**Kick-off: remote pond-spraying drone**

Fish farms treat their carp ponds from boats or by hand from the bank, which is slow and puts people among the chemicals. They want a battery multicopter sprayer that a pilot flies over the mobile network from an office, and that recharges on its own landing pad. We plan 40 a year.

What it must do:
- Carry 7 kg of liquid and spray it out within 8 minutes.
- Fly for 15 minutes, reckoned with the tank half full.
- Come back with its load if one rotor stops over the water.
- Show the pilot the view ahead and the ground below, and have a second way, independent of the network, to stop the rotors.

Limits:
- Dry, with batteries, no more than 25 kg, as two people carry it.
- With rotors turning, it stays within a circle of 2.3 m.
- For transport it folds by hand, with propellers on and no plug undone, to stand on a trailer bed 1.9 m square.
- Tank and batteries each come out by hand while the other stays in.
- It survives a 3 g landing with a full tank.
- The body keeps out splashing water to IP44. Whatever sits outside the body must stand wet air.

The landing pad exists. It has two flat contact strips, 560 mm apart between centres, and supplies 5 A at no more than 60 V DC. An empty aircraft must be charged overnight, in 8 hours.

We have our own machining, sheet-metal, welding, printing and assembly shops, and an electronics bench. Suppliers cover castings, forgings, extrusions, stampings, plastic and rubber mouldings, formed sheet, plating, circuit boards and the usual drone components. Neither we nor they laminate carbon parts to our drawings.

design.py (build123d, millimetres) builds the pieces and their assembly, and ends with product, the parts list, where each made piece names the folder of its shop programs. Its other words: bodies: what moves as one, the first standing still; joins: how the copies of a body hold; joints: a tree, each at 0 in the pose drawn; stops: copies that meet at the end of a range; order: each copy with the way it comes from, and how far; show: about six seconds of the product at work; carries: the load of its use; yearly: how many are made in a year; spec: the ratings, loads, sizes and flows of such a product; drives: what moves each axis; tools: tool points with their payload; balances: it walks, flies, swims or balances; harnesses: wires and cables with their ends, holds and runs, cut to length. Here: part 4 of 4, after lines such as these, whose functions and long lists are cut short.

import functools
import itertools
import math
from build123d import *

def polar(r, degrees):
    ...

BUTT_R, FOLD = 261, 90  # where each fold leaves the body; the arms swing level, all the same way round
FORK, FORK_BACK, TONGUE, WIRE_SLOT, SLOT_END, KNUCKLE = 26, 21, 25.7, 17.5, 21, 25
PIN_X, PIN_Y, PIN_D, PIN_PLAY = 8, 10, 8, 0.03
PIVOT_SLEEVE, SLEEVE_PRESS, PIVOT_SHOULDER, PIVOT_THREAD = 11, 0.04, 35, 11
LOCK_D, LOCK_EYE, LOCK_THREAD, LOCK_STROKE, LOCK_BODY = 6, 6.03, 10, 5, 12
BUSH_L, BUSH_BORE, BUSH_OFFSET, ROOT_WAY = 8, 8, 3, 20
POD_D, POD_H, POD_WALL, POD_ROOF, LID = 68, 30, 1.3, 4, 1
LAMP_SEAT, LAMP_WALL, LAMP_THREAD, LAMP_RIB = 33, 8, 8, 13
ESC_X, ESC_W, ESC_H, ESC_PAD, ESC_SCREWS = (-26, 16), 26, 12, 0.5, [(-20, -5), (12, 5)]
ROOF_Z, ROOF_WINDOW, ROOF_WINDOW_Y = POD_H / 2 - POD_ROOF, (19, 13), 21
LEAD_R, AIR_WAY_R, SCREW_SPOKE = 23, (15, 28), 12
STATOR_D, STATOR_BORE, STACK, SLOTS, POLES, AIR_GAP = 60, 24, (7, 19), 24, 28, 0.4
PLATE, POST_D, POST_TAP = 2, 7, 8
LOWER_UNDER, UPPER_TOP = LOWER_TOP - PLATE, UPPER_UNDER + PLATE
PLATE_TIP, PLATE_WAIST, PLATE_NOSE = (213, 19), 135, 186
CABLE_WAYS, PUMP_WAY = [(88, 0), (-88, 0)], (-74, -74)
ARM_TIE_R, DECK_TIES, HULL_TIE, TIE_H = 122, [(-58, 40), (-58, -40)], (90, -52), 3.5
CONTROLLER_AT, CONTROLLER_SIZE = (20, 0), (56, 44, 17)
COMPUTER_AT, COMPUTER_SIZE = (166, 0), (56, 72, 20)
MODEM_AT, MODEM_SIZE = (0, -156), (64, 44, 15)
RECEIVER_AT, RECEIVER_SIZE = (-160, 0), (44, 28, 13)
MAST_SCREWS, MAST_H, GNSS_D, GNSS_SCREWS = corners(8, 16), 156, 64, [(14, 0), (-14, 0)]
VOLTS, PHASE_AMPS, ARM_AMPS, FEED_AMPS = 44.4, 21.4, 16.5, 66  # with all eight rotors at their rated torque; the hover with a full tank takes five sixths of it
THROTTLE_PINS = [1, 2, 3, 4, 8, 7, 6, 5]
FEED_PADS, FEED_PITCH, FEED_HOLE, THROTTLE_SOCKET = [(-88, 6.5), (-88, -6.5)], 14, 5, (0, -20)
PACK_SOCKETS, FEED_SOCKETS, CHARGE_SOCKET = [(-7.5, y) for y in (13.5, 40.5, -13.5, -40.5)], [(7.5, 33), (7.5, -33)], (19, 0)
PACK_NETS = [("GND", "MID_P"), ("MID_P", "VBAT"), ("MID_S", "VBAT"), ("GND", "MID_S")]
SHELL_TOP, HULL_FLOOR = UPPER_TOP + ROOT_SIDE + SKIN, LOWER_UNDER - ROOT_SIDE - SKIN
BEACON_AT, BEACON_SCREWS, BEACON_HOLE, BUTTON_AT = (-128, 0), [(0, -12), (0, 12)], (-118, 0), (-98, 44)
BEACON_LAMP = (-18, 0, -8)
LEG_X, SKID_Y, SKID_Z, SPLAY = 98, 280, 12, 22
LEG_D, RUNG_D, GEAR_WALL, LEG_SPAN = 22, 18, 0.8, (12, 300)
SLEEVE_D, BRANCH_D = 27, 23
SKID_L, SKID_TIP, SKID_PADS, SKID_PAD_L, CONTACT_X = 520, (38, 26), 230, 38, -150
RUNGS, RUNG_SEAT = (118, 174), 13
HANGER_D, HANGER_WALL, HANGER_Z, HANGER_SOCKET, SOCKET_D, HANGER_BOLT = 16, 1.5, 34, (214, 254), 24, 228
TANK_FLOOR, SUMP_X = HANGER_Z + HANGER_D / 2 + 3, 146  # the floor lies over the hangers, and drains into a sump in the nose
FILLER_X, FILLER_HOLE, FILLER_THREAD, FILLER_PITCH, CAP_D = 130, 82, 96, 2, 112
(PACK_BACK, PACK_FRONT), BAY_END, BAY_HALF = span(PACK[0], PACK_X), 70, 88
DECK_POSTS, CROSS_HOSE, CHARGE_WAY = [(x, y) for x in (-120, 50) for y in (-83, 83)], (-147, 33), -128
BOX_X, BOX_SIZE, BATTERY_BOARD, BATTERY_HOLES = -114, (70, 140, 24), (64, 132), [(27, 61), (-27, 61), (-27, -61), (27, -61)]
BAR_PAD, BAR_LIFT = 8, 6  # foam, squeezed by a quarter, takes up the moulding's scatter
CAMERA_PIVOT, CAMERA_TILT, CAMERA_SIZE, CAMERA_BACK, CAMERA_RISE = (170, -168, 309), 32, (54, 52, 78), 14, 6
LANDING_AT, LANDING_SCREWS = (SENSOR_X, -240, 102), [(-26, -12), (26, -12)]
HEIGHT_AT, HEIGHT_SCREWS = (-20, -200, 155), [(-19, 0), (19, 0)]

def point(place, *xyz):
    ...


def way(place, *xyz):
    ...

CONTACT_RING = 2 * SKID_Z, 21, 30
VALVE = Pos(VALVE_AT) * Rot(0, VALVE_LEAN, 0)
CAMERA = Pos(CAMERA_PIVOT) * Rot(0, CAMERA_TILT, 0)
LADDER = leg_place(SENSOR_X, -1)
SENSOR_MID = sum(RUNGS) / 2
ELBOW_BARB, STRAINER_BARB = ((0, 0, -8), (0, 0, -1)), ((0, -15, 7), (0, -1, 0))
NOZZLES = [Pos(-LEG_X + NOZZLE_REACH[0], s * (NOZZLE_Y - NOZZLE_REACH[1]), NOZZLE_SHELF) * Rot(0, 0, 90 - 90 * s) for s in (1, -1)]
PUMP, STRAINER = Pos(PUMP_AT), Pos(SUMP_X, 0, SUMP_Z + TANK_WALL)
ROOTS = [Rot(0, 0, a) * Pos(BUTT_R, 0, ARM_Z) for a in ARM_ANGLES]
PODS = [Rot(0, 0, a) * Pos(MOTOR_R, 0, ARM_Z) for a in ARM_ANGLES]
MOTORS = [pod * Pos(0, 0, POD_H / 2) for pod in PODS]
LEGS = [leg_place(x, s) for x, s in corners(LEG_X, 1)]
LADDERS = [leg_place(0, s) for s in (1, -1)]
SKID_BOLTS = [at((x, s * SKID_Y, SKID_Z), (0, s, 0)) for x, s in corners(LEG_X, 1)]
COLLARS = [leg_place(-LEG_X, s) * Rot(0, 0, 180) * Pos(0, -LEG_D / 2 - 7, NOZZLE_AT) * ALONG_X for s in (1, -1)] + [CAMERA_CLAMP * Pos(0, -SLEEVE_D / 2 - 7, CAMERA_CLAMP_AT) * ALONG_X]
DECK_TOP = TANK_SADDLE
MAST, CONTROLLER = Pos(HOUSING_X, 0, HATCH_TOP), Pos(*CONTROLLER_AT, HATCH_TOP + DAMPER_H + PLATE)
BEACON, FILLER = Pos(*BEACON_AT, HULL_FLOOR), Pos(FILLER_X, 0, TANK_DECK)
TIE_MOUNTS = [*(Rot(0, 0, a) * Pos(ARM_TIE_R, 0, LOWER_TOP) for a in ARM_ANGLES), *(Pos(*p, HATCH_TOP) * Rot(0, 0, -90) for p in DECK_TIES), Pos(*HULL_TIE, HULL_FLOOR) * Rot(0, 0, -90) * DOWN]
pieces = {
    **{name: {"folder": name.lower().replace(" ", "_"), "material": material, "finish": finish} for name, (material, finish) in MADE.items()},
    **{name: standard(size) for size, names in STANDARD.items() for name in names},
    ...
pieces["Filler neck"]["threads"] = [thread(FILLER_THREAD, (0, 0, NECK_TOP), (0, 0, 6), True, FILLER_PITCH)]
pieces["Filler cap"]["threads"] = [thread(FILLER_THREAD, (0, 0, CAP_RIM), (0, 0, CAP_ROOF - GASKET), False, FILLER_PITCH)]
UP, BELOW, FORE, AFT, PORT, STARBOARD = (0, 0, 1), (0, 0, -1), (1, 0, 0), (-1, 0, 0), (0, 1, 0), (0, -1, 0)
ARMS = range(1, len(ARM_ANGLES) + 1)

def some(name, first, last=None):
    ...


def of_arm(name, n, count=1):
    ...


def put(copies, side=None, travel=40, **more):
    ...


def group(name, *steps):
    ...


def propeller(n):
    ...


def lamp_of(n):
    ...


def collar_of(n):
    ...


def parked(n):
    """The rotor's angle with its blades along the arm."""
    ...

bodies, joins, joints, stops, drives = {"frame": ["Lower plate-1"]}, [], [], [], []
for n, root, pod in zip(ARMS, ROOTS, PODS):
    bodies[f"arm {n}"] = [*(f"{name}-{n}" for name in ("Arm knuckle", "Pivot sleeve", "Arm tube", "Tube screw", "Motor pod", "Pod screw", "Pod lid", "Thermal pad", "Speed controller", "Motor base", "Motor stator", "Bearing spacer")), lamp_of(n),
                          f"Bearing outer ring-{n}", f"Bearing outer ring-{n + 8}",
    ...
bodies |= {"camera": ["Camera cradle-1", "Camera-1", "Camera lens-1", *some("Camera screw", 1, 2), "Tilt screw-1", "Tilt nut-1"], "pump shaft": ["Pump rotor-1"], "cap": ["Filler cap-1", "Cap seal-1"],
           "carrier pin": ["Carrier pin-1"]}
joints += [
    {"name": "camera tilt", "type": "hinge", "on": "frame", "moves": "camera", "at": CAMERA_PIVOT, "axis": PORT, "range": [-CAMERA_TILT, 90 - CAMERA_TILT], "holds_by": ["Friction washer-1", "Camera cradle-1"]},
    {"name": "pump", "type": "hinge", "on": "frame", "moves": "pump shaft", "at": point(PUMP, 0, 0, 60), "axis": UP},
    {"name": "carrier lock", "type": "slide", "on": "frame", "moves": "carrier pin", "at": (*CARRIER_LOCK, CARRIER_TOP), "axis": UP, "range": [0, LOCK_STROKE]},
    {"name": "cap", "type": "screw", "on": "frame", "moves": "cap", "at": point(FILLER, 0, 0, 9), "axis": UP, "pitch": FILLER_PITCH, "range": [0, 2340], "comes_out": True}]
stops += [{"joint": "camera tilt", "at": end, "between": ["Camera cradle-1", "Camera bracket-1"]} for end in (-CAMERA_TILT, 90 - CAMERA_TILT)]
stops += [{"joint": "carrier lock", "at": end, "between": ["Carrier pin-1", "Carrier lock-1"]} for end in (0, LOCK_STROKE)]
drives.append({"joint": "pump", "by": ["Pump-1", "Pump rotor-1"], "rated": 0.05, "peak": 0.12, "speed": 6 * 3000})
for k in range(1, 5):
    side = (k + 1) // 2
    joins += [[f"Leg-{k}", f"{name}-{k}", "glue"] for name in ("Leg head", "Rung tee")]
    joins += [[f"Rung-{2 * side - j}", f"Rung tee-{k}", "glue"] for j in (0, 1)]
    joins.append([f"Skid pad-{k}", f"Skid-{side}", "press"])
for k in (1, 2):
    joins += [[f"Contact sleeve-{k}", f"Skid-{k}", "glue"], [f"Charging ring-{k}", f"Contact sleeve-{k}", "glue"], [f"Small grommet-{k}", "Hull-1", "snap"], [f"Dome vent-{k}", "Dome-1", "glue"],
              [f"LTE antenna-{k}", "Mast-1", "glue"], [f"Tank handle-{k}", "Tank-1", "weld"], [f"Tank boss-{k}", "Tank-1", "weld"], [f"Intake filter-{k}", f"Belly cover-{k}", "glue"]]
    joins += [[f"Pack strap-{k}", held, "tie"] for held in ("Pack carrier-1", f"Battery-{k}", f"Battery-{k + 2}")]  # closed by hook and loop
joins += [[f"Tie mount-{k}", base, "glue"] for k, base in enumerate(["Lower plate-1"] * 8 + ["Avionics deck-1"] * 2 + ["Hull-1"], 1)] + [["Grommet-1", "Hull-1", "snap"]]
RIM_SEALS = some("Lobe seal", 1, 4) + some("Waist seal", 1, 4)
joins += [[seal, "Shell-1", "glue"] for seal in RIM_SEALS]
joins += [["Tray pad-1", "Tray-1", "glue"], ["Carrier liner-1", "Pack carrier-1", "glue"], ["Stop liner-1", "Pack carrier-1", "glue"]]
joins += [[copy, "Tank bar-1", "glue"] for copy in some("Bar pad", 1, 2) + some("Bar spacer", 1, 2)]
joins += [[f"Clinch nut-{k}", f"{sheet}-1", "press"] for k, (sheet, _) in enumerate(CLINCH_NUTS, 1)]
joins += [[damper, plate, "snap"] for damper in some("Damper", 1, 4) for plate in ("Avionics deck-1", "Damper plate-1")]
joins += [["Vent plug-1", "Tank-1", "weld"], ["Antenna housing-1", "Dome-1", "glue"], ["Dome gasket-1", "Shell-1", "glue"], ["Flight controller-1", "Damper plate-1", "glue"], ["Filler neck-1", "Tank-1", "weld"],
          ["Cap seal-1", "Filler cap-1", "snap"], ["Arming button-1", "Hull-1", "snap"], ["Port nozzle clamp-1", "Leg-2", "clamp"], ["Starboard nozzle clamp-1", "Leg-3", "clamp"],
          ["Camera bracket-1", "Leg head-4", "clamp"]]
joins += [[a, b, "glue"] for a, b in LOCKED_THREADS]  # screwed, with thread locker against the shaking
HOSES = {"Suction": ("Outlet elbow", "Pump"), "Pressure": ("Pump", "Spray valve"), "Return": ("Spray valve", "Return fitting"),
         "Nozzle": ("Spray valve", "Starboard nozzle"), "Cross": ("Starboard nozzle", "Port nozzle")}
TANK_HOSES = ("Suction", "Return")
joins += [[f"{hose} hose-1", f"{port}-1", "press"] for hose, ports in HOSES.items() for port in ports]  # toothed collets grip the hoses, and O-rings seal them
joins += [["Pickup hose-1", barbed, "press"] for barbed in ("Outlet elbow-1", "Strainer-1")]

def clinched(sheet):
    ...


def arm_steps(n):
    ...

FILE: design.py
def ladder_steps(side):
    place, (front, rear) = LADDERS[side - 1], ((1, 2), (4, 3))[side - 1]
    up, down, outboard, inboard = (way(place, *v) for v in (UP, BELOW, PORT, STARBOARD))
    legs = [group(f"leg {k}", put(f"Leg-{k}"), put(f"Rung tee-{k}", down, 220), *([put(f"{('Port', 'Starboard')[side - 1]} nozzle clamp-1", down, 100)] if k == rear else []),
                  put(f"Skid tee-{k}", down, 70), put(f"Leg head-{k}", up, 50), put([f"Leg bolt-{k}", f"Leg bolt-{k + 4}"], outboard), put([f"Leg nut-{k}", f"Leg nut-{k + 4}"], inboard, 10),
                  put(f"Knee brace-{k}", FORE), put(f"Brace bolt-{k}", FORE, 45), put(f"Brace nut-{k}", AFT, 15)) for k in (front, rear)]
    return [*legs, group(f"ladder {side}", put(f"@leg {front}"), put(of_arm("Rung", side, 2), AFT), put(f"@leg {rear}", AFT), put(f"Skid-{side}", FORE, 400),
                         *(put([f"Skid {name}-{front}", f"Skid {name}-{rear}"], way(SKID_BOLTS[front - 1], *end)) for name, end in (("bolt", UP), ("nut", BELOW))),
                         put(f"Charging ring-{side}", AFT, 140), put(f"Contact sleeve-{side}", AFT, 140), put(f"Skid pad-{2 * side - 1}", FORE, 60), put(f"Skid pad-{2 * side}", AFT, 60),
                         put(f"Skid tip-{2 * side - 1}", FORE), put(f"Skid tip-{2 * side}", AFT), put(of_arm("Tip screw", side, 2), UP, 15))]


order = [
    *clinched("Lower plate"), put(some("Leg bracket", 1, 4), BELOW), put(some("Bracket screw", 1, 12), UP),
    put(some("Standoff", 1, 4), UP), put(some("Standoff screw", 1, 4), BELOW), put(some("Standoff", 5, 8), BELOW), put(some("Standoff screw", 9, 12), UP),
    put(some("Board spacer", 1, 5) + some("Tie mount", 1, 8), UP), put("Power board-1", UP), put(some("Board screw", 1, 5), UP),
    put(some("Root clevis", 1, 8), UP), put(some("Root screw", 1, 32), BELOW, 15), *(put(collar_of(n), way(ROOTS[n - 1], *FORE), 55) for n in ARMS),
    *(step for n in ARMS for step in arm_steps(n)),
    group("top deck", *clinched("Upper plate"), put(some("Standoff", 9, 12) + some("Dome post", 1, 2), UP), put(some("Standoff screw", 13, 18), BELOW)),
    put("@top deck", UP), put(some("Root screw", 33, 64) + some("Standoff screw", 5, 8), UP),
    group("hatch", *clinched("Avionics deck"), put(some("Damper", 1, 4), UP), put("Damper plate-1", UP)), put("@hatch", UP), put(some("Hatch screw", 1, 4), UP),
    put(["Computer-1", "LTE modem-1", "Backup receiver-1", "Mast-1"], UP), put(some("Unit screw", 1, 6) + some("Mast screw", 1, 4), UP, 25), put(some("LTE antenna", 1, 2), AFT),
    put("Satellite antenna-1", UP), put(some("Antenna screw", 1, 2), BELOW, 15),
    put(some("Board spacer", 6, 9) + some("Tie mount", 9, 10), UP), put("Regulator board-1", UP), put(some("Board screw", 6, 9), UP), put("Flight controller-1", UP),
    group("beacon", put("Beacon holder-1"), put("Lamp nut-1", UP), put("Red lamp-5", AFT)),
    group("hull", put("Hull-1"), put(["Grommet-1", *some("Small grommet", 1, 2), "Tie mount-11"], BELOW), put("Arming button-1", BELOW), put("@beacon", BELOW), put(some("Beacon screw", 1, 2), UP)),
    *(group(f"belly {k}", put(f"Belly cover-{k}"), put(f"Intake filter-{k}", UP)) for k in (1, 2)),
    put("@hull", BELOW, 70), put(some("Sealing washer", 5, 8), BELOW), put(some("Cover screw", 5, 8), BELOW), put(["@belly 1", "@belly 2"], BELOW, 80), put(some("Cover screw", 9, 14), BELOW, 50),
    group("landing camera", put("Sensor mount-1"), put("Landing camera-1", BELOW), put(some("Sensor screw", 1, 2), UP, 15)),
    group("height sensor", put("Sensor clamp-1"), put("Height sensor-1", BELOW), put(some("Sensor screw", 3, 4), UP, 15)), *ladder_steps(1), *ladder_steps(2),
    group("battery deck", *clinched("Battery deck")),
    group("lower unit", *clinched("Tray"), put(some("Hanger", 1, 2), PORT, 400), put(some("Tray screw", 1, 4) + ["Tray pad-1"], UP), put("Pump bracket-1", UP), put(some("Fence screw", 1, 2), PORT, 15),
          put(["Pump-1", "Pump rotor-1"], STARBOARD, 20), put("Spray valve-1", STARBOARD), put(some("Pump screw", 1, 5), STARBOARD, 25),
          put(["Port runner-1", "Starboard runner-1"], UP), put(some("Deck post", 1, 4), UP), put(some("Runner screw", 1, 4), BELOW), put(some("Saddle washer", 1, 4), FORE, 10),
          put("@ladder 1", PORT, 120), put("@ladder 2", STARBOARD, 120), put(some("Hanger bolt", 1, 8), FORE), put(some("Hanger nut", 1, 8), AFT, 15),
          put("@battery deck", UP, 60), put(some("Deck screw", 1, 4), UP), put(some("Board spacer", 10, 13), UP), put("Battery board-1", UP), put(some("Board screw", 10, 13), UP),
          put("Junction cover-1", UP), put(some("Junction screw", 1, 2), UP),
          put("Pump stay-1", UP), put("Stay screw-1", UP), put("Stay bolt-1", STARBOARD), put("Stay nut-1", PORT, 15),
          put(["Port nozzle-1", "Starboard nozzle-1"], BELOW, 20), put(some("Nozzle washer", 1, 2), UP, 15), put(some("Nozzle nut", 1, 2), UP, 15), put("Camera bracket-1", way(LEGS[3], *UP), 70),
          *(put(f"Collar {name}-{k}", way(place, *side), 22) for k, place in enumerate(COLLARS, 1) for name, side in (("screw", UP), ("nut", BELOW))),
          *(put(f"{hose} hose-1", in_place="threaded") for hose in HOSES if hose not in TANK_HOSES),
          put("@landing camera", path=[way(LADDER, 0, 5, 0), (0, -45, 0)]), put("@height sensor", path=[way(LADDER, 0, -2.4, 0), (0, 30, 0)]),
          put(some("Sensor bolt", 1, 2), way(LADDER, *PORT)), put(some("Sensor nut", 1, 2), way(LADDER, *STARBOARD), 15)),
    put("@lower unit", BELOW, 60), put(["Release pin-1", "Release pin-4"], FORE), put(some("Release pin", 2, 3), AFT),
    put(["Release nut-1", "Release nut-4"], AFT, 15), put(some("Release nut", 2, 3), FORE, 15),
    group("camera", put(["Camera-1", "Camera lens-1"]), put("Camera cradle-1", way(CAMERA, *AFT)), put(some("Camera screw", 1, 2), way(CAMERA, *AFT)), put("Tilt nut-1", PORT)),
    put("Friction washer-1", PORT, 10), put("@camera", FORE), put("Tilt screw-1", STARBOARD),
    group("shell", put("Shell-1"), put(RIM_SEALS, BELOW)), put("@shell", UP, 220), put(some("Sealing washer", 1, 4), UP), put(some("Cover screw", 1, 4), UP), put("Dome gasket-1", UP, 160),
    group("dome", put("Dome-1"), put("Antenna housing-1", UP, 90), put("Dome vent-1", PORT), put("Dome vent-2", STARBOARD)), put("@dome", UP, 160), put(some("Sealing washer", 9, 10), UP), put(some("Dome screw", 1, 2), UP),
    group("tank", put("Tank-1"), put(["Filler neck-1", "Tank boss-2", *some("Tank handle", 1, 2)], UP), put("Tank boss-1", AFT), put("Vent plug-1", FORE), put("Outlet elbow-1", AFT), put("Return fitting-1", UP),
          put("Strainer-1", UP, 220), put("Pickup hose-1", in_place="threaded")),
    put("@tank", path=[(10, 0, 18), (390, 0, 0)]), *(put(f"{hose} hose-1", in_place="threaded") for hose in TANK_HOSES),
    group("bar", put("Tank bar-1"), put(some("Bar pad", 1, 2) + some("Bar spacer", 1, 2), BELOW)), put("@bar", path=[(0, 0, BAR_PAD), (0, 250, 4)]), put(some("Bar screw", 1, 2), UP, 20),
    group("packs", put("Pack carrier-1"), put("Carrier liner-1", UP), put("Stop liner-1", AFT), *(put(f"Battery-{k}", UP, 50) for k in range(1, 5)),
          *(put(f"Pack strap-{k}", in_place="wound") for k in (1, 2))),
    put("@packs", AFT, 240), put("Carrier nut-1", AFT), put(["Carrier lock-1", "Carrier pin-1"], UP, 20),
    group("cap", put("Filler cap-1"), put("Cap seal-1", BELOW)), put("@cap", UP, 20),
    put([propeller(n) for n in ARMS], UP), put(some("Hub cap", 1, 8), UP), put(some("Hub screw", 1, 32), UP),
]


# ---------------------------------------------------------------- wiring
# 44.4 V: four 6S packs, two in series and two in parallel on the battery board; two feeds to the power board. All six plugs charge the capacitors through a resistor before they close.
#   The hover takes 110 A with a full tank. Plugs, wires and copper carry 132 A without end, the rotors' rating, and 270 A for the ten seconds that the flight controller allows.
#   Each pack balances its own cells, and the four are charged and changed as one set. No fuse or switch lies before the rotors, as its opening would drop the aircraft.
#   Each rotor: its speed controller (40 A) in the pod, on the arm's harness; the controller also lights the pod's lamp. An arm is wired and run on the bench, and its plugs pass the fold.
#   The rings on the skids take 5 A from a charging pad, through a fuse and diodes on the battery board.
# Each converter of the regulator board has its own fuse on the power board, and its own latched link:
#   12 V, 2.1 A, and 4.5 A as the pump starts. Pump, valve and status lamp each have a switch there, worked by the flight controller; the pump's speed tells it when the tank is empty.
#   5 V, 0.8 A. Flight controller, and through it satellite antenna, receiver, height sensor and arming button.
#   5 V, 1.6 A. Computer, and through it modem and both cameras; also the flight controller's backup.
# The arming button only enables the throttle lines; the rotors are started and stopped from afar, over LTE or by the receiver's motor cut.

def lead(copy, place, where, out, row=None, by="lead", **more):
    return {"on": copy, "by": by, "at": point(place, *where), "out": way(place, *out), **({"row": way(place, *row)} if row else {}), **more}


def socket_of(board, ref, **more):
    return {"board": f"{board} board-1", "ref": ref, **more}


def tie(copy, place, where, along):
    return {"tie": copy, "at": point(place, *where), "along": way(place, *along)}


def silicone(copy, place, where, along):
    """A plug of sealant round the wires, which also takes their pull."""
    return {"by": "glue", "on": copy, "at": point(place, *where), "along": way(place, *along)}


def mount_tie(k, bundle):
    return tie(f"Tie mount-{k}", TIE_MOUNTS[k - 1], (0, 0, TIE_H + bundle / 2), FORE)

def port_of(copy, place, size, out, along, pins):
    """A JST GH socket in the side of a cased unit."""
    row = (-out[1], out[0], 0)
    return lead(copy, place, (out[0] * size[0] / 2 + abs(out[1]) * along, out[1] * size[1] / 2 + abs(out[0]) * along, 8), out, row, f"JST GH {pins}")


controller_port = functools.partial(port_of, "Flight controller-1", CONTROLLER, CONTROLLER_SIZE)
computer_port = functools.partial(port_of, "Computer-1", Pos(*COMPUTER_AT, UPPER_TOP), COMPUTER_SIZE)
HERE, MODEM = Location(), Pos(*MODEM_AT, UPPER_TOP)
SUPPLIES, RETURNS, ARM_BUNDLE = ("+", "VIN"), ("GND", "PUMP", "VALVE", "LAMP"), 8


def signal_wires(nets, a="a", b="b", colour=None, amps=0.15, size=28):
    return [[net, f"{a}.{k}", f"{b}.{k}", f"AWG{size} " + (colour or ("black" if net == "GND" else "red" if net.startswith(SUPPLIES) else "white")), amps if net.startswith(SUPPLIES) or net in RETURNS else 0.01] for k, net in enumerate(nets, 1)]


def deck_tape(where, along, bundle):
    return {"tape": {"by": "tape", "on": "Upper plate-1", "at": (*where, UPPER_TOP + bundle / 2), "along": along}}


def jumper(name, after, a, b, nets, *via, tape=None, **wire):
    return {"name": name, "after": after, "ends": {"a": a, "b": b}, "holds": deck_tape(*tape) if tape else {},
            "runs": [{"via": ["a", *via, "b"], "cover": "twisted"}], "wires": signal_wires(nets, **wire)}


def power_wires(minus, plus, a, b, size, amps):
    return [[minus, f"{a}.1", f"{b}.1", f"{size} silicone black", amps], [plus, f"{a}.2", f"{b}.2", f"{size} silicone red", amps]]


def usb(a, b):
    return {"kind": "4x0.08 screened black USB cable", "d": 2.8, "from": a, "to": b,
            "cores": [[net, str(k), str(k), colour, 0.3] for k, (net, colour) in enumerate((("+5V_USB", "red"), ("D-", "white"), ("D+", "green"), ("GND", "black")), 1)]}


harnesses = []
for n, root, pod in zip(ARMS, ROOTS, PODS):
    esc, under, hand = f"Speed controller-{n}", ROOF_Z - ESC_PAD - ESC_H, (-1) ** n
    harnesses += [
        {"name": f"Arm {n}", "after": f"Lock pin-{n}",
         "ends": {"power": socket_of("Power", f"J1{n}", keyed="by its arm"), "throttle": socket_of("Power", f"J2{n}", keyed="by its arm"),
                  "esc": lead(esc, pod, (ESC_X[0], 0, 2.5), AFT, PORT, pitch=3.4)},
         "holds": {"tie": mount_tie(n, ARM_BUNDLE), "pivot": tie(f"Pivot sleeve-{n}", root, (PIN_X, PIVOT_SLEEVE / 2 - PIN_Y + ARM_BUNDLE / 2, 0), FORE)},
         "runs": [["power", 43, "tie"], {"via": ["tie", 180, point(root, -105, 14 * hand, 6), point(root, -66, 0, 0), point(root, PLATE_TIP[0] - BUTT_R, 0, 0), point(root, -FORK_BACK - BUSH_L, BUSH_OFFSET, 0), "pivot", 472, point(pod, -60, 0, 0), "esc"], "cover": "braid"},
                  {"via": ["throttle", 90, point(root, -190, 4 * hand, 8), "tie"], "cover": "twisted"}],
         "wires": [["GND", "power.1", "esc.2", "AWG14 silicone black", ARM_AMPS], ["VBUS44", "power.2", "esc.3", "AWG14 silicone red", ARM_AMPS],
                   [f"PWM{n}", "throttle.1", "esc.1", "AWG28 silicone white", 0.01], ["GND", "throttle.2", "esc.4", "AWG28 silicone black", 0.01]]},
        {"name": f"Phases {n}", "after": lamp_of(n),
         "ends": {"motor": lead(f"Motor stator-{n}", pod, (0, -LEAD_R, POD_H / 2 + STACK[0] - 2), BELOW, FORE, pitch=2.9), "esc": lead(esc, pod, (-4, -5, under), BELOW, FORE, "solder", pitch=3.6)},
         "runs": [["motor", 51, point(pod, 0, -LEAD_R, 0), point(pod, -2, -15, -11), "esc"]],
         "wires": [[phase, f"motor.{k}", f"esc.{k}", "AWG16 silicone black", PHASE_AMPS] for k, phase in enumerate("UVW", 1)]},
        jumper(f"Lamp {n}", lamp_of(n), lead(lamp_of(n), pod, (LAMP_SEAT - LAMP_WALL, 0, 0), AFT, UP), lead(esc, pod, (2, ESC_W / 2, 3), PORT, FORE, "JST SH 2"),
               ("+12V_LAMP", "GND"), 45, point(pod, 19.5, 8, 0), point(pod, 15, 21, 1), point(pod, 6, 23, 3), amps=0.04)]

for k, (socket_no, y, z, length) in enumerate(((4, -60, 98, 180), (2, 60, 98, 180), (3, -14, 130, 155), (1, 14, 130, 155)), 1):
    harnesses.append({"name": f"Pack {k}", "after": "Carrier pin-1",
                      "ends": {"pack": lead(f"Battery-{k}", HERE, (PACK_BACK, y, z), AFT, PORT, pitch=7), "plug": socket_of("Battery", f"J{socket_no}", keyed="any pack fits any socket")},
                      "runs": [{"via": ["pack", length, (-172, y, z + 8), (-206, PACK_SOCKETS[socket_no - 1][1], 166), "plug"], "cover": "braid"}],
                      "wires": power_wires(*PACK_NETS[socket_no - 1], "pack", "plug", "AWG8", FEED_AMPS)})
for k, s in enumerate((1, -1), 1):
    harnesses.append({"name": f"Feed {k}", "after": "Release nut-3",
                      "ends": {"pads": socket_of("Power", f"J{k}", out=BELOW, after="Power board-1"), "plug": socket_of("Battery", f"J{k + 4}", keyed="both feeds are alike")},
                      "holds": {"seal": silicone("Grommet-1", HERE, (*FEED_PADS[k - 1], HULL_FLOOR + 1), BELOW)},
                      "runs": [{"via": ["pads", 44, "seal", 178, (-78, 14 * s, 276), (-42, 28 * s, 250), (-25, 33 * s, 224), "plug"], "cover": "braid"}],
                      "wires": power_wires("GND", "VBAT", "pads", "plug", "AWG8", FEED_AMPS)})

SIDES, BOX_TOP = (("port", 1), ("starboard", -1)), DECK_TOP + BOX_SIZE[2]
harnesses += [
    {"name": "Charging", "after": "Junction screw-1",
     "ends": {"plug": socket_of("Battery", "J7"),
              **{side: lead(f"Charging ring-{k}", LADDERS[k - 1], (s * (CONTACT_X + 10), 0, CONTACT_RING[0] / 2), UP, by="solder", after=f"Charging ring-{k}") for k, (side, s) in enumerate(SIDES, 1)}},
     "holds": {"fork": {"by": "tape", "on": "Junction cover-1", "at": (BOX_X + 10, 0, BOX_TOP + 2), "along": AFT},
               **{f"{side} post {z}": tie(f"Deck post-{1 + (s > 0)}", HERE, (DECK_POSTS[0][0] - POST_D / 2 - 1.2, s * DECK_POSTS[1][1], z), BELOW) for side, s in SIDES for z in (160, 70)},
               **{f"{side} hanger": tie("Hanger-1", HERE, (-LEG_X - HANGER_D / 2 - 1.2, s * 195, HANGER_Z), (0, s, 0)) for side, s in SIDES}},
     "runs": [["plug", 70, (-58, 0, 204), "fork"], *(["fork", 140, (-124, s * 30, BOX_TOP + 2), (CHARGE_WAY, s * 76, BOX_TOP), (CHARGE_WAY, s * 84, DECK_TOP), f"{side} post 160", 92, f"{side} post 70", 150, (-132, s * 86, 47), (-135, s * 100, 37),
                                                    (-136, s * 140, 32), f"{side} hanger", 105, (-122, s * 226, 42), (-136, s * 258, 44), side] for side, s in SIDES)],
     "wires": [["GND", "plug.1", "port.1", "AWG18 silicone black", 5], ["CHARGE", "plug.2", "starboard.1", "AWG18 silicone black", 5]]},
    *(jumper(f"{name} link", "Flight controller-1", socket_of("Power", source, after="Power board-1"), socket_of("Regulator", inlet), nets, below, "tie", above, (reach, 126, 427), amps=0.7, size=24)
      | {"holds": {"tie": tie("Avionics deck-1", HERE, (x, 70, UPPER_TOP + PLATE / 2), (0, 1, 0.3))}}
      for name, source, inlet, nets, below, above, x, reach in (("Spray", "J5", "J9", ("VIN_SPRAY", "GND"), 90, 100, -45.6, -54), ("Main", "J3", "J1", ("VIN_MAIN", "GND", "I_SENSE", "V_SENSE"), 60, 100, -26.2, -11),
                                                                ("Auxiliary", "J6", "J10", ("VIN_AUX", "GND", "GND"), 65, 99, 26.4, 19))),
    jumper("Throttles", "Flight controller-1", socket_of("Power", "J4", after="Power board-1"), controller_port(STARBOARD, -6, 10), [*(f"PWM{n}" for n in THROTTLE_PINS), "GND", "GND"], 110, (2, -45, 388), (8, -64, 402), (13, -45, 419), amps=0.01),
    jumper("Flight power", "Flight controller-1", socket_of("Regulator", "J2"), controller_port(PORT, 2, 6), ("+5V", "+5V", "I_SENSE", "V_SENSE", "GND", "GND"), 116, (14, 104, 425), amps=0.4),
    jumper("Backup power", "Flight controller-1", socket_of("Regulator", "J3"), controller_port(PORT, 15, 2), ("+5V_AUX", "GND"), 116, (28, 104, 425), amps=0.8),
    jumper("Outputs", "Flight controller-1", socket_of("Regulator", "J5"), controller_port(PORT, -11, 5), ("PUMP_ON", "VALVE_ON", "LAMP_ON", "PUMP_SPEED", "GND"), 116, (0, 104, 425), amps=0.01),
    jumper("Telemetry", "Flight controller-1", controller_port(FORE, 10, 3), computer_port(AFT, 14, 3) | {"keyed": "it fits either way round"}, ("TX>RX", "RX>TX", "GND"), 90, (95, 16, 416), amps=0.01),
    jumper("Receiver", "Flight controller-1", controller_port(STARBOARD, -20, 3), port_of("Backup receiver-1", Pos(*RECEIVER_AT, UPPER_TOP), RECEIVER_SIZE, FORE, -6, 3), ("+5V", "SBUS", "GND"), 130, (-16, -42, 419), (-60, -28, 414), (-96, -12, 412), "tape", 28, tape=((-110, -10), AFT, 1.6)),
    jumper("Satellite", "Flight controller-1", controller_port(AFT, -6, 6), lead("Satellite antenna-1", MAST, (27, 0, MAST_H), BELOW, PORT), ("+5V", "TX>RX", "RX>TX", "SCL", "SDA", "GND"), 150, (-20, -6, 432), (-16, -3, 500)),
    {"name": "Computer power", "after": "Flight controller-1", "ends": {"a": socket_of("Regulator", "J4"), "b": computer_port(PORT, -18, 2) | {"by": "JST XH 2"}},
     "holds": deck_tape((112, 86), (0.8, -0.6, 0), 3.1), "runs": [{"via": ["a", 103, (56, 126, 426), "tape", 65, (146, 56, 408), "b"], "cover": "twisted"}], "wires": [["+5V_AUX", "a.1", "b.1", "AWG22 red", 1.6], ["GND", "a.2", "b.2", "AWG22 black", 1.6]]},
    {"name": "Modem", "after": "Flight controller-1", "ends": {"a": computer_port(STARBOARD, -18, 4), "b": port_of("LTE modem-1", MODEM, MODEM_SIZE, FORE, 10, 4)},
     "holds": deck_tape((124, -100), (-0.6, -0.8, 0), 2.8), "runs": [["a", 68, "tape", 108, (84, -136, 405), "b"]], "cables": [usb("a", "b")]},
    *({"name": f"Aerial {k}", "after": "Flight controller-1",
       "ends": {"a": lead("LTE modem-1", MODEM, (x, MODEM_SIZE[1] / 2, 8), PORT, FORE, "SMA", keyed="both aerials are alike"), "b": lead(f"LTE antenna-{k}", MAST, (-2.3, y, 58), BELOW)},
       "runs": [["a", length, (x - 6, -70, 418), *via, "b"]], "cables": [{"kind": "coax 1.13", "d": 1.13, "from": "a", "to": "b"}]}
      for k, x, y, length, via in ((1, -25, -12, 140, [(-46, -26, 430)]), (2, -13, 12, 180, [(-48, -27, 422), (-56, 0, 426), (-44, 11, 442)]))),
    jumper("Arming", "@hull", lead("Arming button-1", Pos(*BUTTON_AT, HULL_FLOOR), (0, 0, 14), UP, FORE), controller_port(PORT, -22, 2) | {"by": "JST SH 2"}, ("ARM", "GND"), 185, (-74, 64, 352), (-68, 68, 380), (-62, 66, 408), (-10, 44, 419), amps=0.01),
    jumper("Status lamp", "@hull", lead("Red lamp-5", BEACON * Pos(BEACON_LAMP), (LAMP_WALL, 0, 0), FORE, PORT), socket_of("Regulator", "J8"), ("+12V_F", "LAMP"),
           274, (*BEACON_HOLE, HULL_FLOOR), (-116, 30, 334), (-104, 58, 338), (-74, 72, 354), (-70, 74, 404), (-30, 96, 420), amps=0.04, size=26),
    {"name": "Spray", "after": "Release nut-3",
     "ends": {"pump plug": socket_of("Regulator", "J6"), "valve plug": socket_of("Regulator", "J7"), "pump": lead("Pump-1", PUMP, (22, 0, 76), FORE, PORT, "M8 3"), "valve": lead("Spray valve-1", VALVE, (10, 4, -30), FORE, UP, "M8 4")},
     "holds": {"deck 1": mount_tie(9, 4.2), "deck 2": mount_tie(10, 4.2), "seal": silicone("Small grommet-1", HERE, (*PUMP_WAY, HULL_FLOOR + 1), BELOW),
               "leg": tie("Leg-3", LEGS[2], (LEG_D / 2 + 2.6, 0, 245), BELOW)},
     "runs": [["pump plug", 103, (-39, 108, 424), (-46, 70, 412), "deck 1", 82, "deck 2"], ["valve plug", 103, (-33, 108, 422), (-44, 70, 410), "deck 1"],
              {"via": ["deck 2", 115, (-68, -68, 396), "seal", 162, (-90, -96, 300), (-116, -158, 272), "leg"], "cover": "braid"}, ["leg", 150, (-112, -194, 190), (-110, -172, 136), "pump"], ["leg", 100, (-112, -190, 200), (-114, -160, 172), "valve"]],
     "wires": [*signal_wires(("+12V_PUMP", "PUMP", "TACHO"), "pump plug", "pump", "silicone black", 1.7, 22), *signal_wires(("+12V_F", "VALVE"), "valve plug", "valve", "silicone black", 0.35, 24)]},
    {"name": "Sensors", "after": "Tilt screw-1",
     "ends": {"usb 1": computer_port(AFT, -12, 4) | {"keyed": "both USB sockets are alike"}, "usb 2": computer_port(AFT, -24, 4) | {"keyed": "both USB sockets are alike"}, "serial": controller_port(FORE, -8, 7),
              "camera": lead("Camera-1", CAMERA, (CAMERA_BACK, 20, -21), AFT, PORT, "M8 4", keyed="by its length"), "shutter": lead("Camera-1", CAMERA, (CAMERA_BACK, 20, -6), AFT, PORT, "M8 3"),
              "landing": lead("Landing camera-1", Pos(LANDING_AT), (18, 20, -8), PORT, FORE, "M8 4", keyed="by its length"), "height": lead("Height sensor-1", Pos(HEIGHT_AT), (-23, 0, -7), AFT, PORT, "M8 4", keyed="by its length")},
     "holds": {"fork": {"at": (*CABLE_WAYS[0], 372), "along": BELOW}, "seal": silicone("Small grommet-2", HERE, (*CABLE_WAYS[0], HULL_FLOOR + 1), BELOW), "hull": mount_tie(11, 5.4),
               "upper": tie("Leg-4", LEGS[3], (*polar(LEG_D / 2 + 2.3, 225), 236), BELOW), "lower": tie("Rung tee-4", LEGS[3], (*polar(SLEEVE_D / 2 + 1.5, 250), SENSOR_MID), BELOW),
               "rung": tie("Rung-4", LADDERS[1], (12, 0, RUNGS[1] + RUNG_D / 2 + 1.1), FORE)},
     "runs": [["usb 1", 80, (100, -10, 407), "fork", 51, "seal", 70, (89, -22, 304), "hull", 187, (88, -112, 300), (104, -150, 272), "upper", 94, "lower", 130, (92, -200, 108), (74, -166, 96), "landing"],
              ["usb 2", 85, (100, -20, 407), "fork"], ["serial", 75, (78, -5, 412), "fork"],
              ["hull", 152, (96, -112, 312), (118, -142, 314), "camera"], {"via": ["hull", 135, (102, -108, 316), (130, -140, 322), "shutter"], "cover": "twisted"},
              {"via": ["upper", 140, (92, -180, 214), (60, -186, 206), "rung", 120, (-70, -196, 182), (-84, -196, 162), "height"], "cover": "twisted"}],
     "cables": [usb("usb 1", "camera"), usb("usb 2", "landing")],
     "wires": [*signal_wires(("+5V", "TX>RX", "RX>TX", "GND"), "serial", "height", "orange"), ["SHUTTER", "serial.6", "shutter.1", "AWG28 orange", 0.01], ["GND", "serial.7", "shutter.3", "AWG28 orange", 0.01]]},
]


def flying(turns, **more):
    return {**{f"rotor {n}": 360 * turns + parked(n) for n in ARMS}, **more}


product = {
    "name": "LTE spray drone, eight-rotor multicopter",
    "yearly": 40,
    "pieces": pieces, "bodies": bodies, "joins": joins, "joints": joints, "stops": stops, "drives": drives, "order": order, "harnesses": harnesses,
    "balances": True,
    "tools": [{"on": "Tank-1", "at": [FILLER_X - 50, 0, TANK_FLOOR], "payload_kg": 7}],
    "carries": [{"on": ["Tank-1"], "newtons": 70}],
    "show": [{"move": {"camera tilt": 50}, "seconds": 1},  # set by hand before the flight
             {"move": flying(4), "seconds": 1.5, "steady": True},
             {"move": flying(10, pump=1440), "seconds": 2, "steady": True},
             {"move": {f"lock {n}": LOCK_STROKE for n in ARMS}, "seconds": 0.5},
             {"move": {f"fold {n}": FOLD for n in ARMS}, "seconds": 1.5},
             {"move": {f"lock {n}": 0 for n in ARMS}, "seconds": 0.3}],
    "spec": {"grams": 20600,
             "volts": VOLTS, "watts": 4000, "run_hours": 0.25, "use": "outdoor", "rpm": 4400,
             "ip": 44,  # of the body; motors, controllers and battery board lie in the open air, varnished or potted
             "loads": [{"on": "Motor pod-1", "newtons": 82, "way": UP, "at": point(MOTORS[0], 0, 0, 0)}],  # a rotor at full throttle
             "flows": [{"of": "water", "bar": 3, "in": point(STRAINER, *STRAINER_BARB[0]), "out": point(nozzle, 0, 0, -31)} for nozzle in NOZZLES]},
}
